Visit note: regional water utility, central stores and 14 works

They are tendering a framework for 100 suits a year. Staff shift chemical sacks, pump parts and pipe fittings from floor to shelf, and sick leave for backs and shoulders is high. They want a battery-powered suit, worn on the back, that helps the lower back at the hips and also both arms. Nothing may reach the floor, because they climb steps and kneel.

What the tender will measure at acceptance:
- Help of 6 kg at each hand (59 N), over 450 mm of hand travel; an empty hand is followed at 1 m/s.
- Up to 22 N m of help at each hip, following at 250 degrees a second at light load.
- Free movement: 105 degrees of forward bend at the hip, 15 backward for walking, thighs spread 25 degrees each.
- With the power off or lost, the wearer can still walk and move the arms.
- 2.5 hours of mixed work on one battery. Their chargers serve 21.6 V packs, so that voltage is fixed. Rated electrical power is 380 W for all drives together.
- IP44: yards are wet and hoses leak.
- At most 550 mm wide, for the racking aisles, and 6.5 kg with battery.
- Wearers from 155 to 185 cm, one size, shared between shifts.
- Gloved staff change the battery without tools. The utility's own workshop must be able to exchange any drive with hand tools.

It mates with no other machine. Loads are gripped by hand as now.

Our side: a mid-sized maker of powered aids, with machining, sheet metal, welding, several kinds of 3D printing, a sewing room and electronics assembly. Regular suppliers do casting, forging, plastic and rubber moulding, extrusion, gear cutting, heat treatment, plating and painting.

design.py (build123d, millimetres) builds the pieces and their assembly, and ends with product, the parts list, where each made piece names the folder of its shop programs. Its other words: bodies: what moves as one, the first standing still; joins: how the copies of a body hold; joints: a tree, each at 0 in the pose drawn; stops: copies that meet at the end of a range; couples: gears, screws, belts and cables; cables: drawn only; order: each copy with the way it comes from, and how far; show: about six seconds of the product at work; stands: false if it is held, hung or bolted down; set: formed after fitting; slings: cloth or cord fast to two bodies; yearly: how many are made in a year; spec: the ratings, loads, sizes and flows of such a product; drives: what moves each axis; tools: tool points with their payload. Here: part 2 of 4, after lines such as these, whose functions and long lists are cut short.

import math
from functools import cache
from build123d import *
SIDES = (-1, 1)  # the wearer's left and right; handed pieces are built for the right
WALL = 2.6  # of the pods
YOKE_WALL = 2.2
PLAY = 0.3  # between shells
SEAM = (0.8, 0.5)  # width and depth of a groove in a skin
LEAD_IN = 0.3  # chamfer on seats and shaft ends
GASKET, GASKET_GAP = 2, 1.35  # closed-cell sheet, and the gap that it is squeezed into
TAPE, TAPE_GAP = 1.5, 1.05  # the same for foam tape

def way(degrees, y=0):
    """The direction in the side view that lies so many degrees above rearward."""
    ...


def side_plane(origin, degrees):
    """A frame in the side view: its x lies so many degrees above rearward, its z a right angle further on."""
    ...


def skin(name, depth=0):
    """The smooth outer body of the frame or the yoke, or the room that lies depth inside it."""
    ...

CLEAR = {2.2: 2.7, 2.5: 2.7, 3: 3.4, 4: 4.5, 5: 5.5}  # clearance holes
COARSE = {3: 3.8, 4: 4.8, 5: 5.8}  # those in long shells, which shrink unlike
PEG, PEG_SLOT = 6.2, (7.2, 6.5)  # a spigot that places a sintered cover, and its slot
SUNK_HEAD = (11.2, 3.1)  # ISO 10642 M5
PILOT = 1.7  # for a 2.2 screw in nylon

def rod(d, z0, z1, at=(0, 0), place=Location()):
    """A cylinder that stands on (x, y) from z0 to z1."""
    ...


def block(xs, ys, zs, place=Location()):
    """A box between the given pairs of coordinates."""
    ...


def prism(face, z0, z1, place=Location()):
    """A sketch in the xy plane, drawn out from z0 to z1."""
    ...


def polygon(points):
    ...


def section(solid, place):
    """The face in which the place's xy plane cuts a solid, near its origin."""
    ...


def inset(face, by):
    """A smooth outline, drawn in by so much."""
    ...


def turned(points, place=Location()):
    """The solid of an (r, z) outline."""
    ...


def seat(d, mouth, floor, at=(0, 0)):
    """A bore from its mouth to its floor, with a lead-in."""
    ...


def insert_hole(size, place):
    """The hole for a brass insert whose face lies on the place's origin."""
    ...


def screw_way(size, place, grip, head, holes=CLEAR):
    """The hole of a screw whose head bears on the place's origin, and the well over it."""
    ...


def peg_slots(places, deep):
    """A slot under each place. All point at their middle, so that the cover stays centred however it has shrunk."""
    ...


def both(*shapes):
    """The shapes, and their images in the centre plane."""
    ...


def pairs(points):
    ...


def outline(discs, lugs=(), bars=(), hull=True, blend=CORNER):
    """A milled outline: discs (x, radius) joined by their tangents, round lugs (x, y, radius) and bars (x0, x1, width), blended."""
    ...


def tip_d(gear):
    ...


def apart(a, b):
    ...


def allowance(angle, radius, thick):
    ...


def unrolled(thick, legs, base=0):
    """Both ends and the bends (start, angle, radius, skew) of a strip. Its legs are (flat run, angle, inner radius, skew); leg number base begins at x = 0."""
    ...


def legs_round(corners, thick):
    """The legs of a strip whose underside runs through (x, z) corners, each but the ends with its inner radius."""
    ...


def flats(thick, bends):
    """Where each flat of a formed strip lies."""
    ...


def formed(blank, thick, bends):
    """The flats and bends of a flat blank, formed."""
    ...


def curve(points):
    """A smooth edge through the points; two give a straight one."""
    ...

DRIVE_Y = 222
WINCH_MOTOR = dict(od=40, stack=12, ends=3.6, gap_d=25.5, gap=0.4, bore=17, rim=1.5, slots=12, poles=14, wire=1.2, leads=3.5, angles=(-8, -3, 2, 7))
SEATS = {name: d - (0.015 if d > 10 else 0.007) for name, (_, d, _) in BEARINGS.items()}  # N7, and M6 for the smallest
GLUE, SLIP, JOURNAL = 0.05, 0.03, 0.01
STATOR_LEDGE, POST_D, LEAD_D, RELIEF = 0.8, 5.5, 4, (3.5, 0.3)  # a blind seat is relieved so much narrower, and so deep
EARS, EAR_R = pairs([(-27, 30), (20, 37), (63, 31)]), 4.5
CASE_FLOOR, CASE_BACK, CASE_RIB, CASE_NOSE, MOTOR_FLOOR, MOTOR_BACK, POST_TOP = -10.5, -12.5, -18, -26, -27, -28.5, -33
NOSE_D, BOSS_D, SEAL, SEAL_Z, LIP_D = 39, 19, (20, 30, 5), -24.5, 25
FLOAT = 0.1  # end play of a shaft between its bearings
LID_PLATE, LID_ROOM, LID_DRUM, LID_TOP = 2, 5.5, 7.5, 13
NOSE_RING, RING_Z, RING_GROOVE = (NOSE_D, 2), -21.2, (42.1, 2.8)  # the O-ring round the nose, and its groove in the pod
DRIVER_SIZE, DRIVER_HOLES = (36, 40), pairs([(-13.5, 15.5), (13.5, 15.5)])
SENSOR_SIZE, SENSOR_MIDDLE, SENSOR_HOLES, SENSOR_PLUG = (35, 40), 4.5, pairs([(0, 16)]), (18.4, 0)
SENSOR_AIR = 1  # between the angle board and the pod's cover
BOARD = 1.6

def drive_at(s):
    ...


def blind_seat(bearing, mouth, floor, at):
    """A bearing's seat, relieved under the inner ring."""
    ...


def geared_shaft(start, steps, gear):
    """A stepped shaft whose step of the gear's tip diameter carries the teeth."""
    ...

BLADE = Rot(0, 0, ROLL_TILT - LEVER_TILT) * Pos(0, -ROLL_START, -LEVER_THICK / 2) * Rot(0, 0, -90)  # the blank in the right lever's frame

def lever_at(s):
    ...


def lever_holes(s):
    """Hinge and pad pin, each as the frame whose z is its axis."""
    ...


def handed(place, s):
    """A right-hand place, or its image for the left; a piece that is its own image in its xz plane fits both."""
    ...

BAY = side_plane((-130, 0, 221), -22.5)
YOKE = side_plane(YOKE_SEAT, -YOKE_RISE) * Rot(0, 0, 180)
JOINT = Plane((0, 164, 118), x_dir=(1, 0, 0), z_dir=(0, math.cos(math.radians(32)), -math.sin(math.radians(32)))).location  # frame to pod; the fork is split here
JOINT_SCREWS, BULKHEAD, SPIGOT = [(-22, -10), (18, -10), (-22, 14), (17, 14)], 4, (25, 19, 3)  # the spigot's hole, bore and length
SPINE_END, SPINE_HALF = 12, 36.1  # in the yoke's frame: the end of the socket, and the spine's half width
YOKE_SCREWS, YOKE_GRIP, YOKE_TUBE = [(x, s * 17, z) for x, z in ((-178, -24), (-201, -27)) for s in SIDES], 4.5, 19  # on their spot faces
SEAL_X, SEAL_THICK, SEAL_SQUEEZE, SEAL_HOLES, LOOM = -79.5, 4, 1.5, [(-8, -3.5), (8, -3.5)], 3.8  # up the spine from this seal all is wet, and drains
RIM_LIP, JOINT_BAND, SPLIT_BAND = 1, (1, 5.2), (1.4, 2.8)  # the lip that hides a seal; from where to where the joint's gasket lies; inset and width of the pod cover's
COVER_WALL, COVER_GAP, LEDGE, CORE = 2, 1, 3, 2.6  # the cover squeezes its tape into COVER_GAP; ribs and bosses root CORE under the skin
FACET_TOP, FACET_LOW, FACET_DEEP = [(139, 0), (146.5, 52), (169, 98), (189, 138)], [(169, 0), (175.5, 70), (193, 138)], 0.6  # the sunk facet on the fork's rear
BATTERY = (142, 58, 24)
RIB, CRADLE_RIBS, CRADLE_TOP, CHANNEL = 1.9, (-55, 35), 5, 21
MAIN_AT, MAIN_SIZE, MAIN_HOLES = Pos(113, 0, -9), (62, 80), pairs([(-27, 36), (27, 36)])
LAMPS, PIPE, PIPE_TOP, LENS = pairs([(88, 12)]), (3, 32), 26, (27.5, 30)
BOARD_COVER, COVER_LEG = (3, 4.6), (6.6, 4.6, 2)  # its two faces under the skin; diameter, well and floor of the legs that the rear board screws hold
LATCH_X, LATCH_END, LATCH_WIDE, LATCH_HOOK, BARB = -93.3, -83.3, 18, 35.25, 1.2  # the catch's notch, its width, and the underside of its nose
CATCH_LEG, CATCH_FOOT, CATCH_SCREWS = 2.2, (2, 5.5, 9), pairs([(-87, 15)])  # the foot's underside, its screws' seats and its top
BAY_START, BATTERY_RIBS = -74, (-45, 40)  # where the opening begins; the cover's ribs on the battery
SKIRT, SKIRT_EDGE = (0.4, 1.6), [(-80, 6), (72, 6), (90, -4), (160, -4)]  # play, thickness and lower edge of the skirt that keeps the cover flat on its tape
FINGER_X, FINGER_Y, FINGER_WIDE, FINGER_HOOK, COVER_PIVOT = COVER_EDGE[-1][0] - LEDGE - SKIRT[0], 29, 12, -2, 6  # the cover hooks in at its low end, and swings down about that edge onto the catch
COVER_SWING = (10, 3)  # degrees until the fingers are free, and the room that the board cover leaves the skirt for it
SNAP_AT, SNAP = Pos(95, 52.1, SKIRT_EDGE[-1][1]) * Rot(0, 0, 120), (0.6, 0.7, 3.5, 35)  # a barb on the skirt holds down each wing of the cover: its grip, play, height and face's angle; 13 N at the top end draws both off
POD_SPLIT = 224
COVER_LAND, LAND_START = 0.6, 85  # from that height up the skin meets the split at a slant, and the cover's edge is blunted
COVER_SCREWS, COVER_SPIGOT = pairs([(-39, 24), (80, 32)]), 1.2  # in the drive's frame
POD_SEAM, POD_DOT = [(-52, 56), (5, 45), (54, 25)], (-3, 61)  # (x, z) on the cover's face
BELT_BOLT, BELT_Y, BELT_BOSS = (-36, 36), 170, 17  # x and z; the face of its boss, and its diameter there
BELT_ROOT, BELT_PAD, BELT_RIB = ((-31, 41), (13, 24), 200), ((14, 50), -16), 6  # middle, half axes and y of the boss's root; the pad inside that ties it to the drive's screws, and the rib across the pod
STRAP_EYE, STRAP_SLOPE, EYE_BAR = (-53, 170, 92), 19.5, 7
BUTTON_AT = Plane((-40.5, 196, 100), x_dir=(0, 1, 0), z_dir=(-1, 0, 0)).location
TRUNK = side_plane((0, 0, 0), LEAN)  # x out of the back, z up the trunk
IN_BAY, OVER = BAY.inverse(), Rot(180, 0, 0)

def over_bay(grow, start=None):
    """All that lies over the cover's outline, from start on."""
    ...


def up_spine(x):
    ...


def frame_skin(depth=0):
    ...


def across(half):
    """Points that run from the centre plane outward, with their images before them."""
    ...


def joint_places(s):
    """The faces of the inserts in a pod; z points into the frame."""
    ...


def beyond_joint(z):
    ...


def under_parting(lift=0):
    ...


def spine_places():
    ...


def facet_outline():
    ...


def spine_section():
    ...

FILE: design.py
def cover_tape():
    """Foam tape as laid on the ledge round the battery's bay."""
    with BuildPart() as tape:
        add(over_bay(-PLAY - 0.2).intersect(frame_skin(COVER_WALL - TAPE)))
        for beside in (frame_skin(COVER_WALL), over_bay(0.2 - LEDGE), under_parting()):
            add(beside, mode=Mode.SUBTRACT)
    return tape.part


def make_spine_seal():
    """Shuts the battery's bay off from the yoke and the cover's catch, which are open to splashes."""
    with BuildPart() as seal:
        extrude(spine_section(), SEAL_THICK, dir=(0, 0, 1))
    return seal.part


def make_cover_catch():
    """A standing hook: its leg takes the tape's push as a straight pull, and a thumb draws its nose 1.5 off the cover with 8 N."""
    x, z, (low, seat_z, top), (screw_x, screw_y) = LATCH_END - 0.2, LATCH_HOOK, CATCH_FOOT, CATCH_SCREWS[1]
    back, nose = LATCH_X + 2.2, x + 2.3
    with BuildPart() as catch:
        with BuildSketch(Plane.XZ):
            Polygon((x, low), (x, z), (nose, z), (nose, z + 0.8), (nose - 1.6, z + 2.4), (back, z + 2.4), (back, z - 2.5), (x - CATCH_LEG, z - 2.5), (x - CATCH_LEG, top + 1.5), (x - CATCH_LEG - 1.5, top),
                    (2 * screw_x - x, top), (2 * screw_x - x, low), align=None)
            with Locations((back + 2.2, z + 2.4), (back + 5.4, z + 2.4)):  # thumb ribs stand between these grooves
                Rectangle(1.5, 2, mode=Mode.SUBTRACT)
        extrude(amount=LATCH_WIDE / 2, both=True)
        add(block((2 * screw_x - x, x), (-screw_y - 4, screw_y + 4), (low, top)))
        add([h for p in catch_places() for h in screw_way(2.2, p, top - seat_z, 4.8)], mode=Mode.SUBTRACT)
    return catch.part


def catch_places():
    return [Pos(*p, CATCH_FOOT[1]) * OVER for p in CATCH_SCREWS]


def make_battery_cover():
    (play, thick), start, (grip, gap, high, angle) = SKIRT, BAY_START + SKIRT[0], SNAP
    slope = math.tan(math.radians(angle))
    barb = polygon([(-1, 0), (0, 0), (gap + grip, high - grip * slope), (-1, high + (1 + gap) * slope)])
    side_view = prism(polygon([*SKIRT_EDGE, (SKIRT_EDGE[-1][0], 45), (SKIRT_EDGE[0][0], 45)]), -90, 90, Plane.XZ.location)[0]
    with BuildPart() as hanging:  # the skirt with its ribs on the battery
        add(over_bay(-LEDGE - play, start).intersect(side_view))
        add(over_bay(-LEDGE - play - thick, start + thick).cut(*(block((x, x + 2), (-60, 60), (BATTERY[2] + 0.1, 45)) for x in BATTERY_RIBS)), mode=Mode.SUBTRACT)
    with BuildPart() as cover:
        add(frame_skin().intersect(over_bay(-PLAY).cut(under_parting(-10))))
        add(frame_skin(COVER_WALL).cut(*hanging.solids()), mode=Mode.SUBTRACT)
        add(frame_skin(COVER_WALL - COVER_GAP).cut(over_bay(-LEDGE - 0.1)), mode=Mode.SUBTRACT)  # room for the tape
        add(both(block((FINGER_X - 1, FINGER_X + play + BARB), (FINGER_Y - FINGER_WIDE / 2, FINGER_Y + FINGER_WIDE / 2), (SKIRT_EDGE[-1][1], FINGER_HOOK)), *prism(barb, -5, 5, SNAP_AT * Plane.XZ.location)))
        add(Compound(prism(facet_outline(), -10, 45)).intersect(over_bay(-LEDGE - 1)).solids()[0].cut(frame_skin(FACET_DEEP)), mode=Mode.SUBTRACT)
        add([rod(PIPE[0] + 0.2, 0, 45, p) for p in LAMPS], mode=Mode.SUBTRACT)
    return cover.part


def leg_places():
    """Where the board cover stands on the main board."""
    return [MAIN_AT * Pos(*p, BOARD) for p in MAIN_HOLES[2:]]


def make_board_cover():
    """Keeps the main board shut while the battery is changed. Its end wall stands on the cradle's rib, and it carries the light pipes."""
    (outer, inner), (leg, well, floor), x = BOARD_COVER, COVER_LEG, BATTERY[0] / 2 + PLAY
    plan = over_bay(-LEDGE - sum(SKIRT) - 0.5)
    with BuildPart() as hanging:
        add(block((x, x + RIB), (-60, 60), (CRADLE_TOP - 2, 45)))
        add([*(rod(leg, 0, 50, place=p) for p in leg_places()), *(rod(leg, 16, 45, p) for p in LAMPS)])
    with BuildPart() as cover:
        add(frame_skin(outer).intersect(plan.intersect(Pos(-COVER_SWING[1], 0) * plan).solids()[0].cut(up_spine(x))))
        add(frame_skin(inner).cut(*hanging.solids()), mode=Mode.SUBTRACT)
        add([h for p in leg_places() for h in screw_way(2.2, p * Pos(0, 0, floor), floor, well)] + [rod(PIPE[0] + 0.2, 0, 45, p) for p in LAMPS], mode=Mode.SUBTRACT)
    return cover.part


def ear_places(s):
    """Where the heads of the screws bear that hold a drive in its pod."""
    return [drive_at(s) * Pos(*p, CASE_BACK - 4) * Rot(180, 0, 0) for p in EARS]


def cover_places(s):
    """Where the bosses of a pod and its cover meet."""
    return [drive_at(s) * Pos(*p, POD_SPLIT - DRIVE_Y) * Rot(180, 0, 0) for p in COVER_SCREWS]


BELT_AT = Plane((BELT_BOLT[0], BELT_Y, BELT_BOLT[1]), x_dir=(1, 0, 0), z_dir=(0, -1, 0)).location
EYE_AT = Plane(STRAP_EYE, x_dir=way(180 + STRAP_SLOPE), z_dir=(0, 1, 0)).location
SPLIT_AT = drive_at(1) * Pos(0, 0, POD_SPLIT - DRIVE_Y)


def outside(y):
    return block((-90, 90), (y, 300), (-90, 200))


@cache
def split_band():
    """Outer and inner edge of the pod cover's gasket."""
    edge = section(skin("frame", SPLIT_BAND[0]), SPLIT_AT * Pos(0, 0, GASKET_GAP))
    return inset(edge, 0.2), inset(edge, 0.2 + SPLIT_BAND[1]), inset(edge, 0)


@cache
def joint_band(more=0):
    """Outer and inner edge of the gasket between frame and pod."""
    edge = section(skin("frame"), JOINT)
    return inset(edge, JOINT_BAND[0] - more), inset(edge, JOINT_BAND[1] + more)


def flange(z0, z1):
    """All that lies outside the inner edge of the pod cover's gasket."""
    return block((-90, 130), (-70, 70), (z0, z1), SPLIT_AT).cut(*prism(split_band()[1], z0 - 1, z1 + 1, SPLIT_AT))


def gasket(outer, inner, thick=GASKET):
    with BuildPart() as sheet:
        with BuildSketch():
            add(outer)
            add(inner, mode=Mode.SUBTRACT)
        extrude(amount=thick, dir=(0, 0, 1))
    return sheet.part


def make_cover_gasket():
    return gasket(*split_band()[:2])


def make_joint_gasket():
    return gasket(*joint_band())


@cache
def right_pod():
    drive, (groove, wide), wall = drive_at(1), RING_GROOVE, BULKHEAD + GASKET_GAP
    ((root_x, root_z), axes, root_y), (span, edge), bolt_z = BELT_ROOT, BELT_PAD, BELT_BOLT[1]
    with BuildPart() as belt_boss:
        with BuildSketch(Plane.XZ.offset(-BELT_Y)):
            with Locations(BELT_BOLT):
                Circle(BELT_BOSS / 2)
        with BuildSketch(Plane.XZ.offset(-root_y)):
            with Locations((root_x, root_z)):
                Ellipse(*axes)
        loft()
    with BuildPart() as room:
        add(skin("frame", WALL).intersect(beyond_joint(wall)))
        add(flange(-3, 30), mode=Mode.SUBTRACT)
        add([*(rod(9.6, -4, 70, place=p) for p in ear_places(1)), *(rod(9, -COVER_SPIGOT - 1, 90, place=p) for p in cover_places(1)), rod(groove + 5, -40, CASE_RIB - 0.5, place=drive)], mode=Mode.SUBTRACT)
        add([rod(20, -3.5, 10, place=BUTTON_AT), *(rod(11, -11, 0, place=p) for p in joint_places(1))], mode=Mode.SUBTRACT)
        add([block(span, (-60, edge), (-50, CASE_BACK - 1), drive), block((bolt_z - BELT_RIB / 2, bolt_z + BELT_RIB / 2), (-60, 60), (-50, CASE_RIB - 0.5), drive)], mode=Mode.SUBTRACT)
    with BuildPart() as pod:
        add(skin("frame").intersect(beyond_joint(0)))
        add(outside(POD_SPLIT), mode=Mode.SUBTRACT)
        add([rod(PEG, -COVER_SPIGOT, 1, place=p) for p in cover_places(1)])  # spigots that place the cover
        add(prism(joint_band(0.1)[0].cut(joint_band(0.1)[1]), -1, GASKET_GAP, JOINT), mode=Mode.SUBTRACT)
        add([rod(SPIGOT[0] - PLAY, -SPIGOT[2], 1, place=JOINT), belt_boss.solid()])
        add([rod(EYE_BAR, -16, 16, place=EYE_AT * Pos(0, 0, 5) * Rot(90, 0, 0)), *(block((-21, 3.8), (s * 13.5, s * 16.5), (1, 9), EYE_AT) for s in SIDES)])
        add(room.part, mode=Mode.SUBTRACT)
        add([rod(SPIGOT[1], -5, wall + 1, place=JOINT), *(insert_hole(5, p) for p in joint_places(1)), rod(NOSE_D + PLAY, -40, CASE_RIB, place=drive), rod(groove, RING_Z - wide / 2, RING_Z + wide / 2, place=drive)], mode=Mode.SUBTRACT)
        add([h for p in ear_places(1) for h in screw_way(3, p, 4, 6.2)], mode=Mode.SUBTRACT)
        add([h for p in cover_places(1) for h in screw_way(3, p * Pos(0, 0, 4), 4 + COVER_SPIGOT, 6.2, COARSE)], mode=Mode.SUBTRACT)
        add([insert_hole(5, BELT_AT), rod(5.4, -11, 0, place=BELT_AT), rod(12.2, -4, 1, place=BUTTON_AT), rod(15, 0, 10, place=BUTTON_AT)], mode=Mode.SUBTRACT)
    return pod.part


@cache
def right_pod_cover():
    with BuildPart() as room:
        add(skin("frame", WALL).intersect(outside(POD_SPLIT - 1)))
        add(flange(-5, GASKET_GAP + 1.8), mode=Mode.SUBTRACT)
        add(prism(split_band()[2], -4, GASKET_GAP, SPLIT_AT))
        add([rod(9, -30, 5, place=p) for p in cover_places(1)], mode=Mode.SUBTRACT)
    with BuildSketch() as marks:  # a seam across the face, and a dimple over it
        with BuildLine():
            ThreePointArc(*POD_SEAM)
        trace(line_width=SEAM[0])
        with Locations(POD_DOT):
            Circle(2)
    with BuildSketch() as relief:  # round the angle board
        with Locations((SENSOR_MIDDLE, 0)):
            RectangleRounded(*(v + 2 * SENSOR_AIR for v in SENSOR_SIZE), 2 + SENSOR_AIR)
    with BuildPart() as cover:
        add(skin("frame").intersect(outside(POD_SPLIT)))
        add(block((LAND_START, 130), (-70, 70), (-1, 2), SPLIT_AT).cut(*prism(inset(section(skin("frame"), SPLIT_AT * Pos(0, 0, COVER_LAND)), 0), -2, 3, SPLIT_AT)), mode=Mode.SUBTRACT)
        add([m.cut(skin("frame", SEAM[1])) for m in prism(marks.sketch, -260, -POD_SPLIT - 4, Plane.XZ.location)], mode=Mode.SUBTRACT)
        add(room.part, mode=Mode.SUBTRACT)
        add(prism(relief.sketch, LID_TOP - SENSOR_AIR, LID_TOP + BOARD + SENSOR_AIR, drive_at(1)), mode=Mode.SUBTRACT)
        add([*peg_slots(cover_places(1), COVER_SPIGOT), *(insert_hole(3, p * Pos(0, 0, -COVER_SPIGOT)) for p in cover_places(1)), *(rod(7, LID_TOP, LID_TOP + BOARD + 1.8, p, drive_at(1)) for p in SENSOR_HOLES)], mode=Mode.SUBTRACT)
    return cover.part


def mirrored(right):
    with BuildPart() as left:
        add(right.mirror(Plane.XZ))
    return left.part


def make_right_pod():
    return right_pod()


def make_left_pod():
    return mirrored(right_pod())


def make_right_pod_cover():
    return right_pod_cover()


def make_left_pod_cover():
    return mirrored(right_pod_cover())


# ---------------------------------------------------------------- winch
# Its frame: z along the motor from the barrel's inner end, x toward the outlet.
BRANCH_SPREAD, BARREL_AT, WINCH_TILT = 42, (147, 38, -17), 15
BRANCH = Plane(BARREL_AT, x_dir=(math.cos(math.radians(BRANCH_SPREAD)), math.sin(math.radians(BRANCH_SPREAD)), 0), z_dir=(-math.sin(math.radians(BRANCH_SPREAD)), math.cos(math.radians(BRANCH_SPREAD)), 0)).location
WINCH = BRANCH * Rot(0, 0, -WINCH_TILT)  # y points down
SPOOL_WHEEL, WINCH_PINION = (0.5, 84, -0.35), (0.5, 12, 0.35)
SPOOL_X, WINCH_STAGE = -apart(SPOOL_WHEEL, WINCH_PINION), SPOOL_WHEEL[1] / WINCH_PINION[1]
# The cord lies in one layer in a helical groove, its middle on the drum's face. The 5.9 turns of its stroke are centred on the outlet, 58 away: 4 degrees of fleet each way.
CORD, DRUM, DRUM_Z = 1.2, 27, (31, 46.4)
GROOVE = dict(pitch=1.5, floor=0.7, angle=30, deep=1)
OUTLET, DRUM_RELIEF = sum(DRUM_Z) / 2, (24.4, 48.8)
DRUM_CHAMFER = (1.1, 0.65)  # radial and axial: it goes below the groove's floor, so that the land runs out blunt at both ends
ANCHOR_TURNS, CORD_HOLE, KNOT_HOLE, KNOTS = 4.25, 1.5, 6, pairs([(0, 8)])  # the cord goes in so many turns from the middle, at one end on the left and the other on the right; its knot lies inside the drum
CAN_R, CAN_END, WEB_Z, GUARD_R, GUARD_GAP, GUARD_END, PLATE_Z, PLATE_THICK = 22, 3, (24.5, 30.5), 17, 0.8, 47, 55, 5.5
WINCH_STACK_Z = 15.6  # the stator's face toward the gears
PILLARS, PILLAR = pairs([(2, 13)]), (12, 8)
PLATE_SCREWS, PLATE_DOWELS, PLATE_DOWEL = [(x + 2.3, y) for x, y in PILLARS], [(x - 3, y) for x, y in PILLARS], (2, 10, 5.5)  # the dowel's diameter, length and depth in its pillar
PILLAR_SCREWS, PILLAR_TAPPED = (35, 42.5), 8.5
WEB_SCREW, WEB_TAPPED = (SPOOL_X, GUARD_R, sum(WEB_Z) / 2), 8  # a third screw, 26 behind the pillar's two, takes the cord's tipping moment: 78 N at the peak
WEB_HOLES, PLATE_HOLE = (10, 7), 6.5  # for the pinion and the motor's leads; behind the plate's bearings
SPOOL_STEPS = [(4 - JOURNAL, WEB_Z[1]), (5.4, DRUM_Z[0]), (DRUM, DRUM_Z[1]), DRUM_RELIEF, (tip_d(SPOOL_WHEEL), 54.4), (5.4, PLATE_Z), (4 - JOURNAL, PLATE_Z + 4)]
WINCH_PINION_STEPS = [(6, WEB_Z[1]), (7.8, 33), (5, 48.5), (tip_d(WINCH_PINION), 54.6), (5, PLATE_Z), (4 - JOURNAL, PLATE_Z + 4)]
WINCH_PINION_START, LEAD_R, LEAD_ANGLE = 9, 15.5, 35  # the stator is clocked so that all its leads stand under the lower hole, 8 below the cord; the case is turned over for the other side
LEAD_HOLES = pairs([(LEAD_R * math.cos(math.radians(LEAD_ANGLE)), LEAD_R * math.sin(math.radians(LEAD_ANGLE)))])
SPOOL = (SPOOL_X, 0)


def web_outline():
    return outline([(SPOOL_X, GUARD_R), (0, CAN_R)], hull=False, blend=12)


def guard_outline():
    """It stands nearer to the drum than the cord is thick, so that slack turns stay in their groove."""
    with BuildSketch() as guard:
        with Locations(SPOOL):
            Circle(GUARD_R)
            Circle(DRUM / 2 + GUARD_GAP, mode=Mode.SUBTRACT)
        with Locations((SPOOL_X + 4, 0)):
            Rectangle(20, 40, align=(Align.MIN, Align.CENTER), mode=Mode.SUBTRACT)
    return guard.face()


def pillar_outlines():
    with BuildSketch() as pillars:
        with Locations(*PILLARS):
            RectangleRounded(*PILLAR, 1.5)
    return pillars.sketch


def plate_outline():
    return outline([(SPOOL_X, 7), (2, 11)], [*((x, y, 3.6) for x, y in PLATE_SCREWS), *((x, y, 3) for x, y in PLATE_DOWELS)])


def make_winch_case():
    od = WINCH_MOTOR["od"]
    with BuildPart() as case:
        add(rod(2 * CAN_R, CAN_END, WEB_Z[1]))
        for sketch, top in ((web_outline(), WEB_Z[1]), (guard_outline(), GUARD_END), (pillar_outlines(), PLATE_Z)):
            extrude(Pos(0, 0, WEB_Z[0]) * sketch, top - WEB_Z[0], dir=(0, 0, 1))
        add([seat(od + GLUE, CAN_END, WINCH_STACK_Z), rod(od - 2 * STATOR_LEDGE, WINCH_STACK_Z, WEB_Z[0])], mode=Mode.SUBTRACT)
        add([seat(SEATS["686"], WEB_Z[1], WEB_Z[1] - 5), rod(WEB_HOLES[0], *WEB_Z), *(rod(WEB_HOLES[1], *WEB_Z, p) for p in LEAD_HOLES), *blind_seat("684", WEB_Z[1], WEB_Z[1] - 4, SPOOL)], mode=Mode.SUBTRACT)
        add([*(rod(3, PLATE_Z, PLATE_Z - PILLAR_TAPPED, p) for p in PLATE_SCREWS), *(rod(PLATE_DOWEL[0], PLATE_Z, PLATE_Z - PLATE_DOWEL[2] - 1, p) for p in PLATE_DOWELS)], mode=Mode.SUBTRACT)
        add([rod(3, -PILLAR[1] / 2, PILLAR[1] / 2, place=Pos(*p, z) * Rot(90, 0, 0)) for p in PILLARS for z in PILLAR_SCREWS], mode=Mode.SUBTRACT)
        add(both(rod(3, -1, WEB_TAPPED, place=Pos(WEB_SCREW) * Rot(90, 0, 0))), mode=Mode.SUBTRACT)
    return case.part


def make_winch_plate():
    with BuildPart() as plate:
        extrude(plate_outline(), PLATE_THICK, dir=(0, 0, 1))
        add([h for p in (SPOOL, (0, 0)) for h in (seat(SEATS["684"], 0, 4 + FLOAT, p), rod(PLATE_HOLE, 0, PLATE_THICK, p))], mode=Mode.SUBTRACT)
        add([*(rod(CLEAR[3], 0, PLATE_THICK, p) for p in PLATE_SCREWS), *(rod(PLATE_DOWEL[0] + SLIP, 0, PLATE_THICK, p) for p in PLATE_DOWELS)], mode=Mode.SUBTRACT)
    return plate.part


def cord_holes():
    """Where the cord leaves the groove for its knot; z points out of the drum."""
    return [Pos(0, s * DRUM / 2, OUTLET + s * ANCHOR_TURNS * GROOVE["pitch"]) * Rot(-90 * s, 0, 0) for s in SIDES]


def drum_rim():
    """The (r, z) outline of the drum with its two chamfers."""
    (z0, z1), (radial, axial), r = DRUM_Z, DRUM_CHAMFER, DRUM / 2
    return [(r - radial, z0), (r, z0 + axial), (r, z1 - axial), (r - radial, z1)]


def make_spool():
    (pitch, floor, angle, deep), r, over = GROOVE.values(), DRUM / 2, 0.2
    mouth = floor / 2 + (deep + over) * math.tan(math.radians(angle / 2))
    profile = polygon([(r - deep, 0, -floor / 2), (r + over, 0, -mouth), (r + over, 0, mouth), (r - deep, 0, floor / 2)])
    turn, reach = Solid.sweep(profile, Edge.make_helix(pitch, pitch, r), is_frenet=True), math.ceil((DRUM_Z[1] - OUTLET + mouth) / pitch)
    with BuildPart() as drum:
        add(turned([(0, DRUM_Z[0]), *drum_rim(), (0, DRUM_Z[1])]))
        for k in range(-reach, reach):
            add(Pos(0, 0, OUTLET + k * pitch) * turn, mode=Mode.SUBTRACT)
    with BuildPart() as spool:
        add(geared_shaft(WEB_Z[1] - 4, [(d if d != DRUM else DRUM_RELIEF[0], z) for d, z in SPOOL_STEPS], SPOOL_WHEEL))
        add(drum.part)
        add([*(rod(KNOT_HOLE, WEB_Z[1], PLATE_Z, p) for p in KNOTS), *(rod(CORD_HOLE, -5, 1, place=p) for p in cord_holes())], mode=Mode.SUBTRACT)
    return spool.part


def make_winch_pinion():
    return geared_shaft(WINCH_PINION_START, WINCH_PINION_STEPS, WINCH_PINION)


# ---------------------------------------------------------------- yoke
BARREL = [(25, -4), (25, 31), (20.8, 61), (14, 77)]  # (radius, along the motor)
BARREL_EDGE, BARREL_SEAM = 4, 22  # the round of its inner end, and where its cap begins
NOSE, NOSE_END = ((17, 52), 22), 43  # along the motor, its height, and how far it stands out
SIGNAL, SIGNAL_WAY, SIGNAL_MOUTH, SIGNAL_OUTLET = 1.6, 1.8, 1.4, OUTLET + 9  # the wrist's cable is laid into slots that are open to one side
STOP, STOP_PLAY, NOSE_STOP = (3.6, 5), 0.1, 28  # a bush clamped on that cable lies in a pocket of nose, holder and collar, and takes every pull off its plugs
BUSH = dict(d=8, head=11, thick=4, long=16, bore=2.5, socket=6.1, deep=9)
FERRULE, SOCKET_LEAD = {**BUSH, "long": 19, "deep": 12}, 0.4  # one on each end of a guide
CRIMP = dict(start=12, end=16, d=7.5, bore=5.4, ramp=0.6)  # it bites through the guide's jacket onto the coil
FERRULE_X, TRUMPET = 33, 3.2  # its head in the nose; the round that the cord runs over
YOKE_LIP, YOKE_BULKHEAD, YOKE_DRAIN = 0.9, 2, (6, 0.8)  # outside the tape in the tray's rim; the wall that shuts off the spine; a slot under each spool
SUMP_DRAIN, DRAIN_HOOD = (3, 10), ((8, 18), (-52, -50.5))  # at the bulkhead's foot, the lowest place both stooped and upright, 20 under the drivers; its hood stops splashes and wires
PLINTH, SADDLE = ((-5.5, 8), (30.8, 47.5)), ((-34, -19), 12)  # along x and z under a winch's pillar; along x under its web, and the height of its horns
CRADLE_Z, CRADLE_ANGLES, CRADLE_PAD = (7, 24), (40, 110), (8, 5)  # pads that the motor's can lies on, with a gutter between them
LEAD_CLIP = dict(bore=5.6, mouth=2.2, wall=1.5, long=4)  # they lead a winch's cables round its far end, clear of cord, pinion and wheel
LEAD_CLIPS = [BRANCH * Pos(at) * Rot(0, heading, 0) for at, heading in (((17.5, 9.5, 44), 0), ((-10, 20, 65), -90), ((-38, 19, 65), -90), ((-51, 13, 49), 180))]
LOOM_GROMMET = dict(hole=12, wall=2, bore=8, flange=16)  # the loom's plug passes the bare hole
LOOM_WAYS = [Pos(SPINE_END + PLAY, s * 8.5, -29) * Rot(0, -90, 0) for s in SIDES]
YOKE_SPLIT, YOKE_INSIDE = BARREL_AT[2], SPINE_END + PLAY + YOKE_BULKHEAD
YOKE_END = [(-42, 0), (-40, 26), (-31, 46)]  # the tongue under the spine
YOKE_NOTCH = [(0, 19), (-22, 29), (-29, 46)]  # the lid's edge round the spine
YOKE_FACET = [(-2, 18.5), (19, 19), (41, 24), (60, 35), (78, 52), (102, 71)], [(71, 0), (76, 24), (88, 41), (95, 57), (102, 71)]  # the crease on each side of the lid's sunk facet, and that round the crotch
LID_SCREWS, LID_SPIGOT = pairs([(21, 34), (104, 95)]), 1.5
WINCH_DRIVERS = [Pos(50, s * 19, -36) * Rot(0, 0, 90) for s in SIDES]
SHOULDER_SLOPE, STRAP_SPLAY = 21.8, 42

ANCHOR = Plane((-400, 28, 278.6), x_dir=way(180 + SHOULDER_SLOPE, math.tan(math.radians(STRAP_SPLAY))), z_dir=way(90 + SHOULDER_SLOPE)).location  # of a top strap, on its underside
WEBBING, WEB = 25, 1.2
TWO_PLIES = 2 * WEB + 0.1  # a strap that hangs on a screw is doubled from its buckle back, box-stitched, and has an eyelet through both plies
TOP_EYELET, SEAT_EYELET = dict(bore=4.3, rim=11, sheet=0.3, roll=1.4), dict(bore=12.2, rim=23, sheet=0.4, roll=1.8)


@cache
def yoke_body(depth=0):
    """The yoke's skin with its barrels and noses, or the room that lies depth inside the skin and barrels."""
    ((w0, w1), high), (radius, start) = NOSE, BARREL[0]
    with BuildPart() as barrel:
        with BuildSketch(Plane.XZ) as half:
            Polygon((0, start + depth), (radius - depth, start + depth), *((r - depth, z) for r, z in BARREL[1:-1]), (BARREL[-1][0] - depth, BARREL[-1][1] - depth), (0, BARREL[-1][1] - depth), align=None)
            fillet(half.vertices().filter_by(lambda v: v.X > 1 and v.Y < 5), BARREL_EDGE - depth)
            fillet(half.vertices().filter_by(lambda v: 20 < v.Y < 70), 50)
            with Locations((radius, BARREL_SEAM)):
                Rectangle(2 * SEAM[1], SEAM[0], mode=Mode.PRIVATE if depth else Mode.SUBTRACT)
        revolve(axis=Axis.Z)
    with BuildPart() as nose:
        add(block((0, NOSE_END), (-high / 2, high / 2), (w0, w1)))
        fillet(nose.edges().filter_by(Axis.X), 9.5)
        fillet(nose.edges().group_by(Axis.X)[-1], 5)
    ends = [barrel.solid(), *([] if depth else nose.solids())]
    return skin("yoke", depth).fuse(*both(*(BRANCH * e for e in ends)))


def anchor_place(s):
    """The face of the insert that holds a top strap."""
    return handed(ANCHOR * Pos(0, 0, TWO_PLIES + TOP_EYELET["sheet"]) * Rot(180, 0, 0), s)


def winch_screw_places(s):
    return [handed(WINCH * Pos(PILLARS[1][0], PILLARS[1][1] + PILLAR[1] / 2 + 3.5, z) * Rot(-90, 0, 0), s) for z in PILLAR_SCREWS]


def web_screw_place(s):
    return handed(WINCH * Pos(WEB_SCREW) * Rot(-90, 0, 0) * Pos(0, 0, 2.5), s)


def winch_bed():
    """What one winch lies on: a plinth under its pillar, a saddle under its web, and pads under its can."""
    (xs, zs), (span, horns), (wide, long) = PLINTH, SADDLE, CRADLE_PAD
    with BuildPart() as bed:
        add([block(span, (horns, 40), (WEB_Z[0] - 3, WEB_Z[1] + 3)), *(block((CAN_R - 2, 40), (-wide / 2, wide / 2), (z - long / 2, z + long / 2), Rot(0, 0, a)) for z in CRADLE_Z for a in CRADLE_ANGLES)])
        add(prism(web_outline(), 0, PLATE_Z), mode=Mode.SUBTRACT)
        add(block(xs, (PILLARS[1][1] + PILLAR[1] / 2, 40), zs))
    return [WINCH * s for s in bed.solids()]


def lead_clip(bore, mouth, wall, long):
    """It stands on the tray's floor; the leads run along z, and are pressed in from -y."""
    with BuildPart() as clip:
        with BuildSketch():
            Circle(bore / 2 + wall)
            Rectangle(bore + 2 * wall, 30, align=(Align.CENTER, Align.MIN))
            Circle(bore / 2, mode=Mode.SUBTRACT)
            Rectangle(mouth, bore, align=(Align.CENTER, Align.MAX), mode=Mode.SUBTRACT)
        extrude(amount=long / 2, both=True)
    return clip.solid()


def lid_places():
    return [Pos(*p, YOKE_SPLIT) * Rot(180, 0, 0) for p in LID_SCREWS]


def cord_way():
    """Through the left nose, with the recess that holds the ferrule's head."""
    r, head, end = FERRULE["d"] / 2, FERRULE["head"] / 2 + 0.2, FERRULE_X + FERRULE["thick"] + 0.1
    return turned([(0, 15), (r + 0.5, 15), (r + 0.5, FERRULE_X - 0.1), (head, FERRULE_X - 0.1), (head, end), (r, end), (r, 50), (0, 50)], BRANCH * Pos(0, 0, OUTLET) * Rot(0, 90, 0))


NOSE_STOP_AT = BRANCH * Pos(NOSE_STOP, -SIGNAL / 2, SIGNAL_OUTLET) * Rot(0, 90, 0)


def stop_pocket(place):
    return rod(STOP[0] + STOP_PLAY, -STOP_PLAY, STOP[1] + STOP_PLAY, place=place)


@cache
def yoke_shell():
    """Tray and lid, still in one."""
    anchors = [YOKE.inverse() * anchor_place(s) for s in SIDES]
    with BuildPart() as fittings:
        add([block((-90, YOKE_INSIDE), (-60, 60), (-70, 20)), *(rod(9, -60, 60, p) for p in LID_SCREWS), *(b for p in anchors for b in (rod(10, -13, 9, place=p), rod(WEBBING + 6, -2.5, 9, place=p)))])
        add([rod(6, -30, 0, p, at) for at in WINCH_DRIVERS for p in DRIVER_HOLES])
        add(both(*winch_bed(), *(p * lead_clip(**LEAD_CLIP) for p in LEAD_CLIPS)))
        add(block((SPINE_END + 1, YOKE_INSIDE + DRAIN_HOOD[0][0]), (-DRAIN_HOOD[0][1] / 2, DRAIN_HOOD[0][1] / 2), DRAIN_HOOD[1]))
    with BuildPart() as shell:
        add(yoke_body())
        add([rod(14, -12, 0, place=p) for p in anchors])
        add(yoke_body(YOKE_WALL).cut(*fittings.solids()), mode=Mode.SUBTRACT)
        add((YOKE.inverse() * skin("frame", -PLAY)).intersect(block((-70, SPINE_END + PLAY), (-60, 60), (-70, 20))), mode=Mode.SUBTRACT)
        add([*both(cord_way(), stop_pocket(NOSE_STOP_AT)), *(rod(LOOM_GROMMET["hole"], -YOKE_BULKHEAD - 1, 1, place=p) for p in LOOM_WAYS)], mode=Mode.SUBTRACT)
        add([h for p in anchors for h in (insert_hole(4, p), rod(WEBBING + 1, 0, 12, place=p))], mode=Mode.SUBTRACT)
    return shell.part


def behind(edge):
    """All that lies down the spine from an edge that is given for y >= 0."""
    points = [*((x, -y) for x, y in edge[::-1] if y), *edge]
    rim = [curve(points)] if not edge[0][1] else Wire.make_polygon(points, close=False).edges()
    return prism(Face(Wire([*rim, *Wire.make_polygon([points[-1], (-120, points[-1][1]), (-120, points[0][1]), points[0]], close=False).edges()])), -80, 30)


def yoke_rebate(over):
    """Inside the lip of the tray's rim, for the foam tape."""
    return yoke_body(YOKE_LIP).intersect(block((SPINE_END + PLAY + YOKE_LIP, 220), (-150, 150), (YOKE_SPLIT - TAPE_GAP, YOKE_SPLIT + over))).solids()[0]


def yoke_tapes():
    """Foam tape as laid from nose to nose: round the back and over the bulkhead, and through the crotch."""
    with BuildPart() as tape:
        add(yoke_rebate(TAPE - TAPE_GAP))
        add([*yoke_body(YOKE_WALL).intersect(block((YOKE_INSIDE, 220), (-150, 150), (YOKE_SPLIT - 3, YOKE_SPLIT + 3))).solids(), *both(cord_way())], mode=Mode.SUBTRACT)
    return sorted(tape.solids(), key=lambda s: s.bounding_box().min.X)


def make_yoke_tray():
    spine, (long, wide) = [YOKE.inverse() * BAY * p for p in spine_places()], SUMP_DRAIN
    socket = block((-70, SPINE_END + PLAY), (-SPINE_HALF - PLAY, SPINE_HALF + PLAY), (YOKE_SPLIT - 5, 0))
    screws = [*((5, p * Pos(0, 0, YOKE_GRIP), YOKE_GRIP, 10.2) for p in spine), *((3, p * Pos(0, 0, 4), 4 + LID_SPIGOT, 6.2, COARSE) for p in lid_places()),
              *((3, p, 3.5, 6.2) for s in SIDES for p in winch_screw_places(s)), *((3, web_screw_place(s), 2.5, 6.2) for s in SIDES)]
    drains = [block((YOKE_INSIDE, YOKE_INSIDE + long), (-wide / 2, wide / 2), (-70, DRAIN_HOOD[1][0])), *both(block((SPOOL_X, SPOOL_X + YOKE_DRAIN[0]), (GUARD_R, 40), (OUTLET, OUTLET + YOKE_DRAIN[1]), WINCH))]
    with BuildPart() as tray:
        add(yoke_shell())
        add([block((-150, 220), (-150, 150), (YOKE_SPLIT, 40)), *behind(YOKE_END), socket], mode=Mode.SUBTRACT)
        add([*(rod(12, 0, 3, place=p) for p in spine), *(rod(PEG, -LID_SPIGOT, 0, place=p) for p in lid_places())])  # pads that the spine is drawn onto, and spigots that place the lid
        add([*(h for sizes in screws for h in screw_way(*sizes)), *(rod(PILOT, -7, 1, p, at) for at in WINCH_DRIVERS for p in DRIVER_HOLES), *drains], mode=Mode.SUBTRACT)
        add(yoke_rebate(0).cut(*(rod(9, -60, 60, p) for p in LID_SCREWS)), mode=Mode.SUBTRACT)
    return tray.part


def make_yoke_lid():
    crease, crotch = YOKE_FACET
    left = [(x, -y) for x, y in crease]
    facet = Face(Wire([curve(crease), curve(across(crotch)), curve(left), curve([left[0], crease[0]])]))
    with BuildPart() as lid:
        add(yoke_shell())
        add([block((-150, 220), (-150, 150), (-90, YOKE_SPLIT)), *behind(YOKE_NOTCH)], mode=Mode.SUBTRACT)
        add(prism(facet, -4, 10)[0].cut(skin("yoke", SEAM[1])), mode=Mode.SUBTRACT)
        add([*peg_slots(lid_places(), LID_SPIGOT), *(insert_hole(3, p * Pos(0, 0, -LID_SPIGOT)) for p in lid_places())], mode=Mode.SUBTRACT)
        add(both(block((15, 50), (-SIGNAL, 1), (SIGNAL_OUTLET - SIGNAL / 2, SIGNAL_OUTLET + SIGNAL / 2), BRANCH)), mode=Mode.SUBTRACT)  # it presses the wrist's cable into the tape
    return lid.part


def bush_outline(d, head, thick, long, bore, socket, deep):
    """Its head lies on z = 0; the socket, with its lead-in, can take the end of a guide."""
    r, inner = d / 2, socket / 2
    return [(bore / 2, 0), (head / 2, 0), (head / 2, thick), (r, thick), (r, long - LEAD_IN), (r - LEAD_IN, long), (inner + SOCKET_LEAD, long), (inner, long - SOCKET_LEAD), (inner, long - deep), (bore / 2, long - deep)]


def trumpet_bush(points):
    with BuildPart() as bush:
        with BuildSketch(Plane.XZ) as half:
            Polygon(*points, align=None)
            fillet(half.vertices().group_by(Axis.Y)[0].sort_by(Axis.X)[0], TRUMPET)
        revolve(axis=Axis.Z)
    return bush.part


def make_cord_bush():
    return trumpet_bush(bush_outline(**BUSH))


def make_guide_ferrule():
    """As crimped on the guide."""
    points, (start, end, d, bore, ramp) = bush_outline(**FERRULE), CRIMP.values()
    waist = lambda before, after: [(before / 2, start - ramp), (after / 2, start), (after / 2, end), (before / 2, end + ramp)]
    return trumpet_bush([*points[:4], *waist(FERRULE["d"], d), *points[4:8], *waist(FERRULE["socket"], bore)[::-1], *points[8:]])


# ---------------------------------------------------------------- harness
# A strip's underside faces the wearer. Buckles: the strap's width, then the sizes of the catalogue.
BUCKLES = {25: dict(wide=31, high=8, long=49, socket=31, slot=3.5, bar=3.2, wall=1.4, ring=6), 50: dict(wide=57, high=10, long=78, socket=51, slot=4.6, bar=5, wall=1.8, ring=9)}
SEAT_WEBBING, LADDER = 38, dict(wide=44, long=32, bar=3.2)  # the seat strap, and its ladder locks, as high as a small buckle
BROAD, LINING, FACING = 50, 5, 3  # pads are spacer mesh under a stiff facing
PAD_THICK = LINING + FACING
LOOP_ANGLE, LOOP_TAIL, TAILS = 35, 7, {"shoulder": 20, "side": 130, "chest": 70, "waist": 10, "seat": 34, "holder": 44}


def loop(size, first=False, tail=LOOP_TAIL, gap=WEB + 0.1):
    """The legs of a loop round a buckle's bar; at the end of a strip they follow its last run. The tail lies gap above the strip."""
    r, back = BUCKLES[size]["high"] / 2 - WEB, math.radians(LOOP_ANGLE)
    slope = (r * (1 + math.cos(back)) - (2 + WEB) * (1 - math.cos(back)) - gap) / math.sin(back)
    return [(tail, -LOOP_ANGLE, 2), (slope, 180 + LOOP_ANGLE, r)] if first else [(180 + LOOP_ANGLE, r), (slope, -LOOP_ANGLE, 2), (LOOP_TAIL,)]


def looped(legs, size, start=True, end=True, tail=LOOP_TAIL):
    """The legs with a loop at either end; a run that ends in a loop ends under the bar's middle. A long tail at the start is there to set the length."""
    if end:
        turn, *rest = loop(size)
        legs = [*legs[:-1], (legs[-1][0], *turn), *rest]
    return [*(loop(size, True, tail) if start else []), *legs]


def loop_reach(r, slope, fold):
    """From the middle of a loop's bar to where its tail lies flat."""
    return (r + fold + WEB) * math.sin(math.radians(LOOP_ANGLE)) + slope * math.cos(math.radians(LOOP_ANGLE))


def tucked(legs, beyond=None):
    """A looped strip whose tail follows it round its first bend, and so far beyond."""
    (_, *fold), (slope, _, r), (run, angle, radius), (second, *_) = legs[:4]
    return [(beyond or second, -angle, radius + 2 * WEB + 0.1), (run - loop_reach(r, slope, fold[1]), *fold), *legs[1:]]


def folded(legs):
    """A strip that goes round a small buckle's bar, and lies back on itself all the way to its start."""
    *head, (run,) = legs
    turn, (slope, *fold), _ = loop(WEBBING, gap=TWO_PLIES - 2 * WEB)
    runs = [run - loop_reach(turn[1], slope, fold[1]), *(leg[0] for leg in head[::-1])]
    return [*head, (run, *turn), (slope, *fold), *((r, -angle, radius + TWO_PLIES - WEB) for r, (_, angle, radius) in zip(runs, head[::-1])), (runs[-1],)]


def doubled(legs):
    """The legs from one end to the middle of a strip, and their image."""
    runs = [leg[0] for leg in legs]
    return [*legs[:-1], *((run, *leg[1:]) for run, leg in zip([2 * runs[-1], *runs[-2::-1]], legs[-2::-1])), (runs[0],)]


def raised(legs, by):
    """The legs of a strip that lies round these, so much further out."""
    return [(run, bend[0], bend[1] + by) if bend else (run,) for run, *bend in legs]


def bars(size, dual=False):
    """From a buckle's joint to the middle of the socket's bar, and of the plug's. A dual buckle has a ladder lock in its socket too."""
    b = BUCKLES[size]
    return b["socket"] - b["bar"] / 2 + dual * (b["bar"] + b["slot"]), b["long"] - b["socket"] - b["bar"] / 2


SHOULDER_START = (-344, 258)
SHOULDER_CORNERS = [SHOULDER_START, (-430, 258, 60), (-500, 230, 42), (-500, 110, 150), (-484, -6, 14), (-402, -6)]
SHOULDER_OUTER = [(0, 20), (14, 40), (60, 62), (100, 99), (134, 123), (189, 130), (270, 146), (385, 151), (440, 151), (470, 148)]  # (along the pad, y)
SHOULDER_INNER = [(62, 0), (70, 20), (100, 41), (134, 62), (189, 76), (270, 82), (385, 100), (440, 113), (470, 124)]
TOP_RUNS = (WEBBING / 2, 24, 29)  # behind the screw, from there to the buckle, and on the pad
EYE_RUN, SIDE_FOLD, SIDE_LAP = 55, 14, 88
CHEST_AT, CHEST_HALF = 24, 112  # down the pad's breast flat; to the strap's ends
WAIST_HIGH, WAIST_MIDDLE, WAIST_Y = 72, 61, 157  # the band's height, its middle up the trunk, its inner face
WAIST_HALF = [(-97, 48), (-97, WAIST_Y, 70), (33, WAIST_Y, 20), (60, 108, 60)]  # (out of the back, y, radius)
WAIST_SEWN = 16  # each waist strap is sewn on only here, beside the pod, so that the belt's ends can overlap: it shuts at 740 to 1100 round
SPACER = dict(d=12, long=BELT_Y - WAIST_Y - LINING, flange=22, thick=1.2)  # the belts turn on it; its flange and the sunk screw lie under the lining
SEAT_THICK, SEAT_RISE, SEAT_WIDTHS = 2.5, 17, (22, 32)  # the pad under the seat strap; its half widths at the ends and behind
SEAT_END, SEAT_Y = 26, BELT_Y - TWO_PLIES - 2 * SEAT_EYELET["sheet"] - 0.1  # a tab ends two of its hole's diameters past the bolt, and lies over the waist strap's end
SEAT_HALF = [(-SEAT_END, SEAT_Y), (30, SEAT_Y, 20), (90, 122, 40), (110, 66, 70), (110, 0)]  # under tab and strap: (behind the bolt, y, radius)
SEAT_KEEPER = dict(wide=8, foot=2.5, angle=75, run=6)  # a loop on each side of the seat belt holds the strap and its tail down
LADDER_RUN, LADDER_SPAN = 16, LADDER["long"] - LADDER["bar"]  # from the tab's bend to the ladder lock's first bar, and on to its last; each lock takes in or lets out 40
THIGH_Y, THIGH_HALF, THIGH_ROUND, THIGH_TILT, PAD_STAND = 97, 80, 55, 18, 15
THIGH_FRONT = [(92, THIGH_HALF, 25), (174, -27, 24), (112, -THIGH_HALF, 40)]  # (forward of the pad, outward, radius)
PAD_HIGH, PAD_WALL, PAD_WRAP, PAD_WING, CUSHION = 70, 3, 62, 6, 6
BRACKET, SWIVEL = (52, 50), 15
CUFF_WIDE, CUFF_THICK, CUFF_R, CUFF_FLAT = 60, 3, 27, 14
FASTENER = 1  # thickness of each side of a hook-and-loop fastener, which holds 7 N a cm2 in shear
CUFF_INNER, CUFF_FASTENER = CUFF_R - 0.9, dict(wide=50, hook=70, loop=120)  # the radius of the end that lies inside; both sides go so many degrees round it: 25 cm2 hold 175 N, where the cuff pulls 42
CORD_X, CORD_Y = -519, 135  # the cord hangs here
HOLDER_BAR, HOLDER_RUN = 62, 58  # down the breast flat to the bar that the holder hangs on; the length of its strap
HOLDER_LOOP = loop(BROAD, gap=TWO_PLIES - 2 * WEB)  # the tail lies back on the strap; a crossed box stitch 20 x 30 in bonded polyester Tex 70 goes through both plies and the shoulder pad
CUFF_MIDDLE, CUFF_RISE, GUSSET = (-522, CORD_Y, -303), 51.5, (56, 13)  # of the forearm; the gusset's reach round the cuff and toward the elbow
CUFF_AT = side_plane(CUFF_MIDDLE, CUFF_RISE) * Pos(0, 0, CUFF_R + CUFF_THICK)  # on its crown: x toward the elbow
HOOK_LONG, HOOK_WIRE, HOOK_TOP = 50, 5, -140
HOOK_ARCS = [(-HOOK_WIRE / 2 - 6.5, 6.5), (HOOK_WIRE / 2 + 10 - HOOK_LONG, 10)]  # centre and radius of its bends
EYELET = dict(bore=8, rim=14, dome=1.6, sheet=0.25, roll=1.2)
EYELET_Z = HOOK_TOP - HOOK_LONG + HOOK_WIRE + 0.3 - EYELET["bore"] / 2  # it hangs in the hook
HANGER_THICK, HANGER_WIDTHS, HANGER_START, HANGER_R = 2, (30, 24), -26, 8  # the hanger is sewn over the cuff's crown and takes the cord's pull into it
TAB_DROP, TAB_RUNS = 38, (12, 30)  # the tab that it is held by to hook it on


def thigh_corners():
    """From the middle of the buckle's flat round the thigh and back to it; the ends are left short for the buckle."""
    (a, b, c), gap = THIGH_FRONT, sum(bars(BROAD)) / 2
    along = (Vector(a[:2]) - Vector(b[:2])).normalized()
    middle = (Vector(a[:2]) + Vector(b[:2])) / 2 + along * 3
    return [tuple(middle + along * gap)[:2], a, (0, THIGH_HALF, THIGH_ROUND), (0, -THIGH_HALF, THIGH_ROUND), c, b, tuple(middle - along * gap)[:2]]


def clockwise(corners, thick):
    """Legs for a strip that lies outside its corners."""
    legs = legs_round(corners, thick)
    return legs if legs[0][1] < 0 else legs_round([(x, -z, *r) for x, z, *r in corners], thick)


def whole(half):
    return [*half, *((x, -y, *r) for x, y, *r in half[::-1])]


def faced(name, wide, legs, base):
    """A lining, and the facing that lies round it."""
    return {f"{name} lining": (LINING, wide, legs, base), name: (FACING, wide, raised(legs, LINING), base)}


def hanger_legs():
    """Along the crown, and then plumb under the hook to a rim's width past the eyelet."""
    back, top = (CUFF_AT.inverse() * Pos(CORD_X + HANGER_THICK / 2, CORD_Y, EYELET_Z + z) for z in (0, EYELET["rim"]))
    knee = back.position.X - back.position.Z * math.tan(math.radians(CUFF_RISE))
    return legs_round([(HANGER_START, 0), (knee, 0, HANGER_R), (top.position.X, top.position.Z)], HANGER_THICK)


WAIST_LEGS, SEAT_LEGS = clockwise(whole(WAIST_HALF), LINING), clockwise(SEAT_HALF, WEB)
WAIST_GAP = WAIST_HALF[0][1] - sum(bars(BROAD, True)) / 2  # from a buckle's bar to the belt's end

SIDE_RUN = (STRAP_EYE[2] - SHOULDER_CORNERS[-1][1] + PAD_THICK - SIDE_FOLD) / math.sin(math.radians(STRAP_SLOPE)) - EYE_RUN - sum(bars(WEBBING))
# name: thickness, width, legs, and the leg that stays flat
STRIPS = {
    **faced("shoulder pad", None, clockwise([(-c[0], *c[1:]) for c in SHOULDER_CORNERS], LINING), 0),
    "top strap": (WEB, WEBBING, folded([(sum(TOP_RUNS[:2]),)]), 0),
    "shoulder strap": (WEB, WEBBING, looped([(TOP_RUNS[2],)], WEBBING, end=False, tail=TAILS["shoulder"]), 2),
    "hip strap": (WEB, WEBBING, [*loop(BROAD, True), *looped([(EYE_RUN,)], WEBBING, start=False)], 2),
    **{f"{name} side strap": (WEB, WEBBING, looped([(SIDE_RUN, -90, SIDE_FOLD, s * (STRAP_SLOPE - 90)), (SIDE_LAP,)], WEBBING, end=False, tail=TAILS["side"]), 2) for name, s in (("left", -1), ("right", 1))},
    "chest strap": (WEB, WEBBING, looped([(CHEST_HALF - sum(bars(WEBBING)) / 2,)], WEBBING, end=False, tail=TAILS["chest"]), 2),
    **faced("waist belt", WAIST_HIGH, WAIST_LEGS, 1),
    "waist strap": (WEB, BROAD, tucked(looped(raised([(WAIST_LEGS[0][0] + WAIST_GAP, *WAIST_LEGS[0][1:]), (WAIST_SEWN,)], PAD_THICK), BROAD, end=False), TAILS["waist"]), 3),
    "seat tab": (WEB, SEAT_WEBBING, folded([SEAT_LEGS[0], (LADDER_RUN,)]), 0),
    "seat strap": (WEB, SEAT_WEBBING, doubled(tucked(looped([(SEAT_LEGS[1][0] - LADDER_RUN - LADDER_SPAN, *SEAT_LEGS[1][1:]), *SEAT_LEGS[2:]], WEBBING, end=False), TAILS["seat"])), 3),
    "seat belt": (SEAT_THICK, None, doubled(raised([(SEAT_LEGS[1][0] - LADDER_RUN, *SEAT_LEGS[1][1:]), *SEAT_LEGS[2:]], -SEAT_THICK)), 0),
    "seat keeper": (WEB, SEAT_KEEPER["wide"], doubled([(SEAT_KEEPER["foot"], SEAT_KEEPER["angle"], WEB), (WEB + 0.1, -SEAT_KEEPER["angle"], WEB), (SEAT_WEBBING / 2,)]), 0),
    "holder strap": (WEB, WEBBING, [(HOLDER_RUN, *HOLDER_LOOP[0]), HOLDER_LOOP[1], (TAILS["holder"],)], 0),
    "thigh strap": (WEB, BROAD, tucked(looped(clockwise(thigh_corners(), WEB), BROAD)), 5),
    "thigh cushion": (CUSHION, PAD_HIGH - 4, [(PAD_WING, -PAD_WRAP, THIGH_ROUND - PAD_WALL - CUSHION), (2 * (THIGH_HALF - THIGH_ROUND), -PAD_WRAP, THIGH_ROUND - PAD_WALL - CUSHION), (PAD_WING,)], 1),
    "cuff": (CUFF_THICK, CUFF_WIDE, [(CUFF_FLAT + 2, -180, CUFF_INNER), (CUFF_FLAT, -180, CUFF_INNER + CUFF_THICK / 2 + FASTENER),
                                     (CUFF_FLAT, -CUFF_FASTENER["hook"], CUFF_INNER + CUFF_THICK + 2 * FASTENER), (4,)], 1),
    "cuff hanger": (HANGER_THICK, None, hanger_legs(), 0),
    "cuff tab": (HANGER_THICK, HANGER_WIDTHS[1], [(TAB_RUNS[0], CUFF_RISE, HANGER_R), (TAB_RUNS[1],)], 0),
}
WAIST_AT = TRUNK * Plane((WAIST_HALF[0][0] + WAIST_HALF[1][2], WAIST_Y, WAIST_MIDDLE), x_dir=(1, 0, 0), z_dir=(0, 1, 0)).location
SEAT_AT = Plane(Vector(BELT_BOLT[0], SEAT_HALF[0][1], BELT_BOLT[1]) + way(SEAT_RISE) * SEAT_HALF[0][0], x_dir=way(SEAT_RISE), z_dir=(0, 1, 0)).location
SHOULDER_AT = Plane((SHOULDER_START[0], 0, SHOULDER_START[1]), x_dir=(-1, 0, 0), z_dir=(0, 0, 1)).location


def strip_bends(name):
    thick, _, legs, base = STRIPS[name]
    return unrolled(thick, legs, base)


def on_flat(name, k, run=0):
    """The frame that lies so far along flat k of a formed strip, on its underside."""
    thick, (start, _, bends) = STRIPS[name][0], strip_bends(name)
    return flats(thick, bends)[k] * Pos((bends[k - 1][0] + allowance(*bends[k - 1][1:3], thick) if k else start) + run, 0)


def strip_blank(name):
    """A strip's flat outline, with its holes."""
    (thick, wide), (start, end, bends) = STRIPS[name][:2], strip_bends(name)
    image = lambda points: [(x, -y) for x, y in points]
    holes = []
    if name.startswith("shoulder pad"):
        under = strip_bends("shoulder pad lining")[2]
        gain = lambda x: sum(min(max((x - u[0]) / allowance(*u[1:3], LINING), 0), 1) * (allowance(*b[1:3], thick) - allowance(*u[1:3], LINING)) for u, b in zip(under, bends))
        outer, inner = ([(x + gain(x), y) for x, y in edge] for edge in (SHOULDER_OUTER, SHOULDER_INNER))
        tip = [outer[-1], (end, (outer[-1][1] + inner[-1][1]) / 2), inner[-1]]
        blank = Face(Wire([*(curve(e) for e in (outer, image(outer), [*image(inner[:0:-1]), *inner], [outer[0], *image(outer[:1])])), *(Edge.make_three_point_arc(*e) for e in (tip, image(tip)))]))
    elif name == "seat belt":
        (narrow, broad), long = SEAT_WIDTHS, end - start
        edge = [(0, narrow), (25, narrow), (110, broad - 2), (long / 2, broad), (long - 110, broad - 2), (long - 25, narrow), (long, narrow)]
        blank = Face(Wire([curve(edge), curve(image(edge)), *(curve([e, (e[0], -e[1])]) for e in (edge[0], edge[-1]))]))
    elif name == "cuff hanger":
        (broad, narrow), eye = (w / 2 for w in HANGER_WIDTHS), end - EYELET["rim"]
        edge = [(start, broad), (bends[0][0] + allowance(*bends[0][1:3], thick) + 1, broad), (eye - 30, narrow), (end - narrow, narrow)]
        blank = Face(Wire([*Wire.make_polygon([*image(edge[::-1]), *edge], close=False).edges(), Edge.make_three_point_arc(edge[-1], (end, 0), *image(edge[-1:]))]))
        holes = [(eye, 0, EYELET["bore"] + 2 * EYELET["sheet"])]
    elif name == "cuff":
        (reach, out), y = GUSSET, wide / 2
        left, right = (CUFF_FLAT / 2 - reach, -y), (CUFF_FLAT / 2 + reach, -y)
        gusset = Edge.make_spline([left, (CUFF_FLAT / 2, -y - out), right], [(1, 0)] * 2)
        blank = Face(Wire([gusset, *Wire.make_polygon([right, (end, -y), (end, y), (start, y), (start, -y), left], close=False).edges()]))
    else:
        blank = polygon([(start, -wide / 2), (end, -wide / 2), (end, wide / 2), (start, wide / 2)])
    if name.startswith("waist belt"):
        blank, bolt = blank.fillet_2d(15, blank.vertices()), (WAIST_AT.inverse() * BELT_AT).position
        holes = [(x, bolt.Y, 4 if name.endswith("lining") else SPACER["d"] + 0.2) for x in (bolt.X, start + end - bolt.X)]  # only the key goes through the lining
    if name in ("top strap", "seat tab"):
        past, eye = (TOP_RUNS[0], TOP_EYELET) if name == "top strap" else (SEAT_END, SEAT_EYELET)
        blank, holes = blank.fillet_2d(wide / 2 - 0.5, blank.vertices()), [(x, 0, eye["bore"] + 2 * eye["sheet"]) for x in (past, end - past)]
    if name == "cuff tab":
        blank = blank.fillet_2d(wide / 2 - 2, blank.vertices().group_by(Axis.X)[-1])
    return blank, holes


def strip(name):
    thick, bends = STRIPS[name][0], strip_bends(name)[2]
    (blank, holes), places = strip_blank(name), flats(thick, bends)
    with BuildPart() as piece:
        add(formed(blank, thick, bends))
        for x, y, d in holes:
            add(rod(d, -0.05, thick + 0.05, (x, y), places[sum(b[0] < x for b in bends)]), mode=Mode.SUBTRACT)
    return piece.part


def make_shoulder_pad():
    return strip("shoulder pad")


def make_shoulder_lining():
    return strip("shoulder pad lining")


def make_top_strap():
    return strip("top strap")


def make_shoulder_strap():
    return strip("shoulder strap")


def make_hip_strap():
    return strip("hip strap")


def make_left_side_strap():
    return strip("left side strap")


def make_right_side_strap():
    return strip("right side strap")


def make_chest_strap():
    return strip("chest strap")


def make_waist_belt():
    return strip("waist belt")


def make_waist_lining():
    return strip("waist belt lining")


def make_waist_strap():
    return strip("waist strap")


def make_seat_belt():
    return strip("seat belt")


def make_seat_strap():
    return strip("seat strap")


def make_seat_tab():
    return strip("seat tab")


def make_seat_keeper():
    return strip("seat keeper")


def make_holder_strap():
    return strip("holder strap")


def make_thigh_strap():
    return strip("thigh strap")


def make_thigh_cushion():
    return strip("thigh cushion")


def make_cuff():
    return strip("cuff")


def make_cuff_hanger():
    return strip("cuff hanger")


def make_cuff_tab():
    return strip("cuff tab")


def spacer_outline(d, long, flange, thick):
    """It stands on z = 0, countersunk for an ISO 10642 M5 screw."""
    top, bore, head = long + thick, CLEAR[5] / 2, SUNK_HEAD[0] / 2
    return [(bore, 0), (d / 2, 0), (d / 2, long), (flange / 2, long), (flange / 2, top - LEAD_IN), (flange / 2 - LEAD_IN, top), (head, top), (bore, top - head + bore)]


def make_belt_spacer():
    with BuildPart() as spacer:
        with BuildSketch(Plane.XZ):
            Polygon(*spacer_outline(**SPACER), align=None)
        revolve(axis=Axis.Z)
    return spacer.part


# ---------------------------------------------------------------- thigh pad
# Its frame: x inward along the strap's flat behind the thigh, z rearward from the strap's underside.
PIN_AT = lever_at(1) * BLADE * lever_holes(1)[1]  # on the blade's front face: x inward, z rearward
PAD_BACK = PIN_AT.position - way(-THIGH_TILT) * PAD_STAND
PAD_AT = Plane((PAD_BACK.X, THIGH_Y, PAD_BACK.Z), x_dir=(0, -1, 0), z_dir=way(-THIGH_TILT)).location
PIN_IN_PAD = PAD_AT.inverse() * PIN_AT
PAD_FLAT, SHOULDER_LONG = 2 * (THIGH_HALF - THIGH_ROUND), 14
TUNNEL = (BROAD + 1, WEB + 1.4)  # through bracket and keeper; the strap slides in it, and draws out for washing
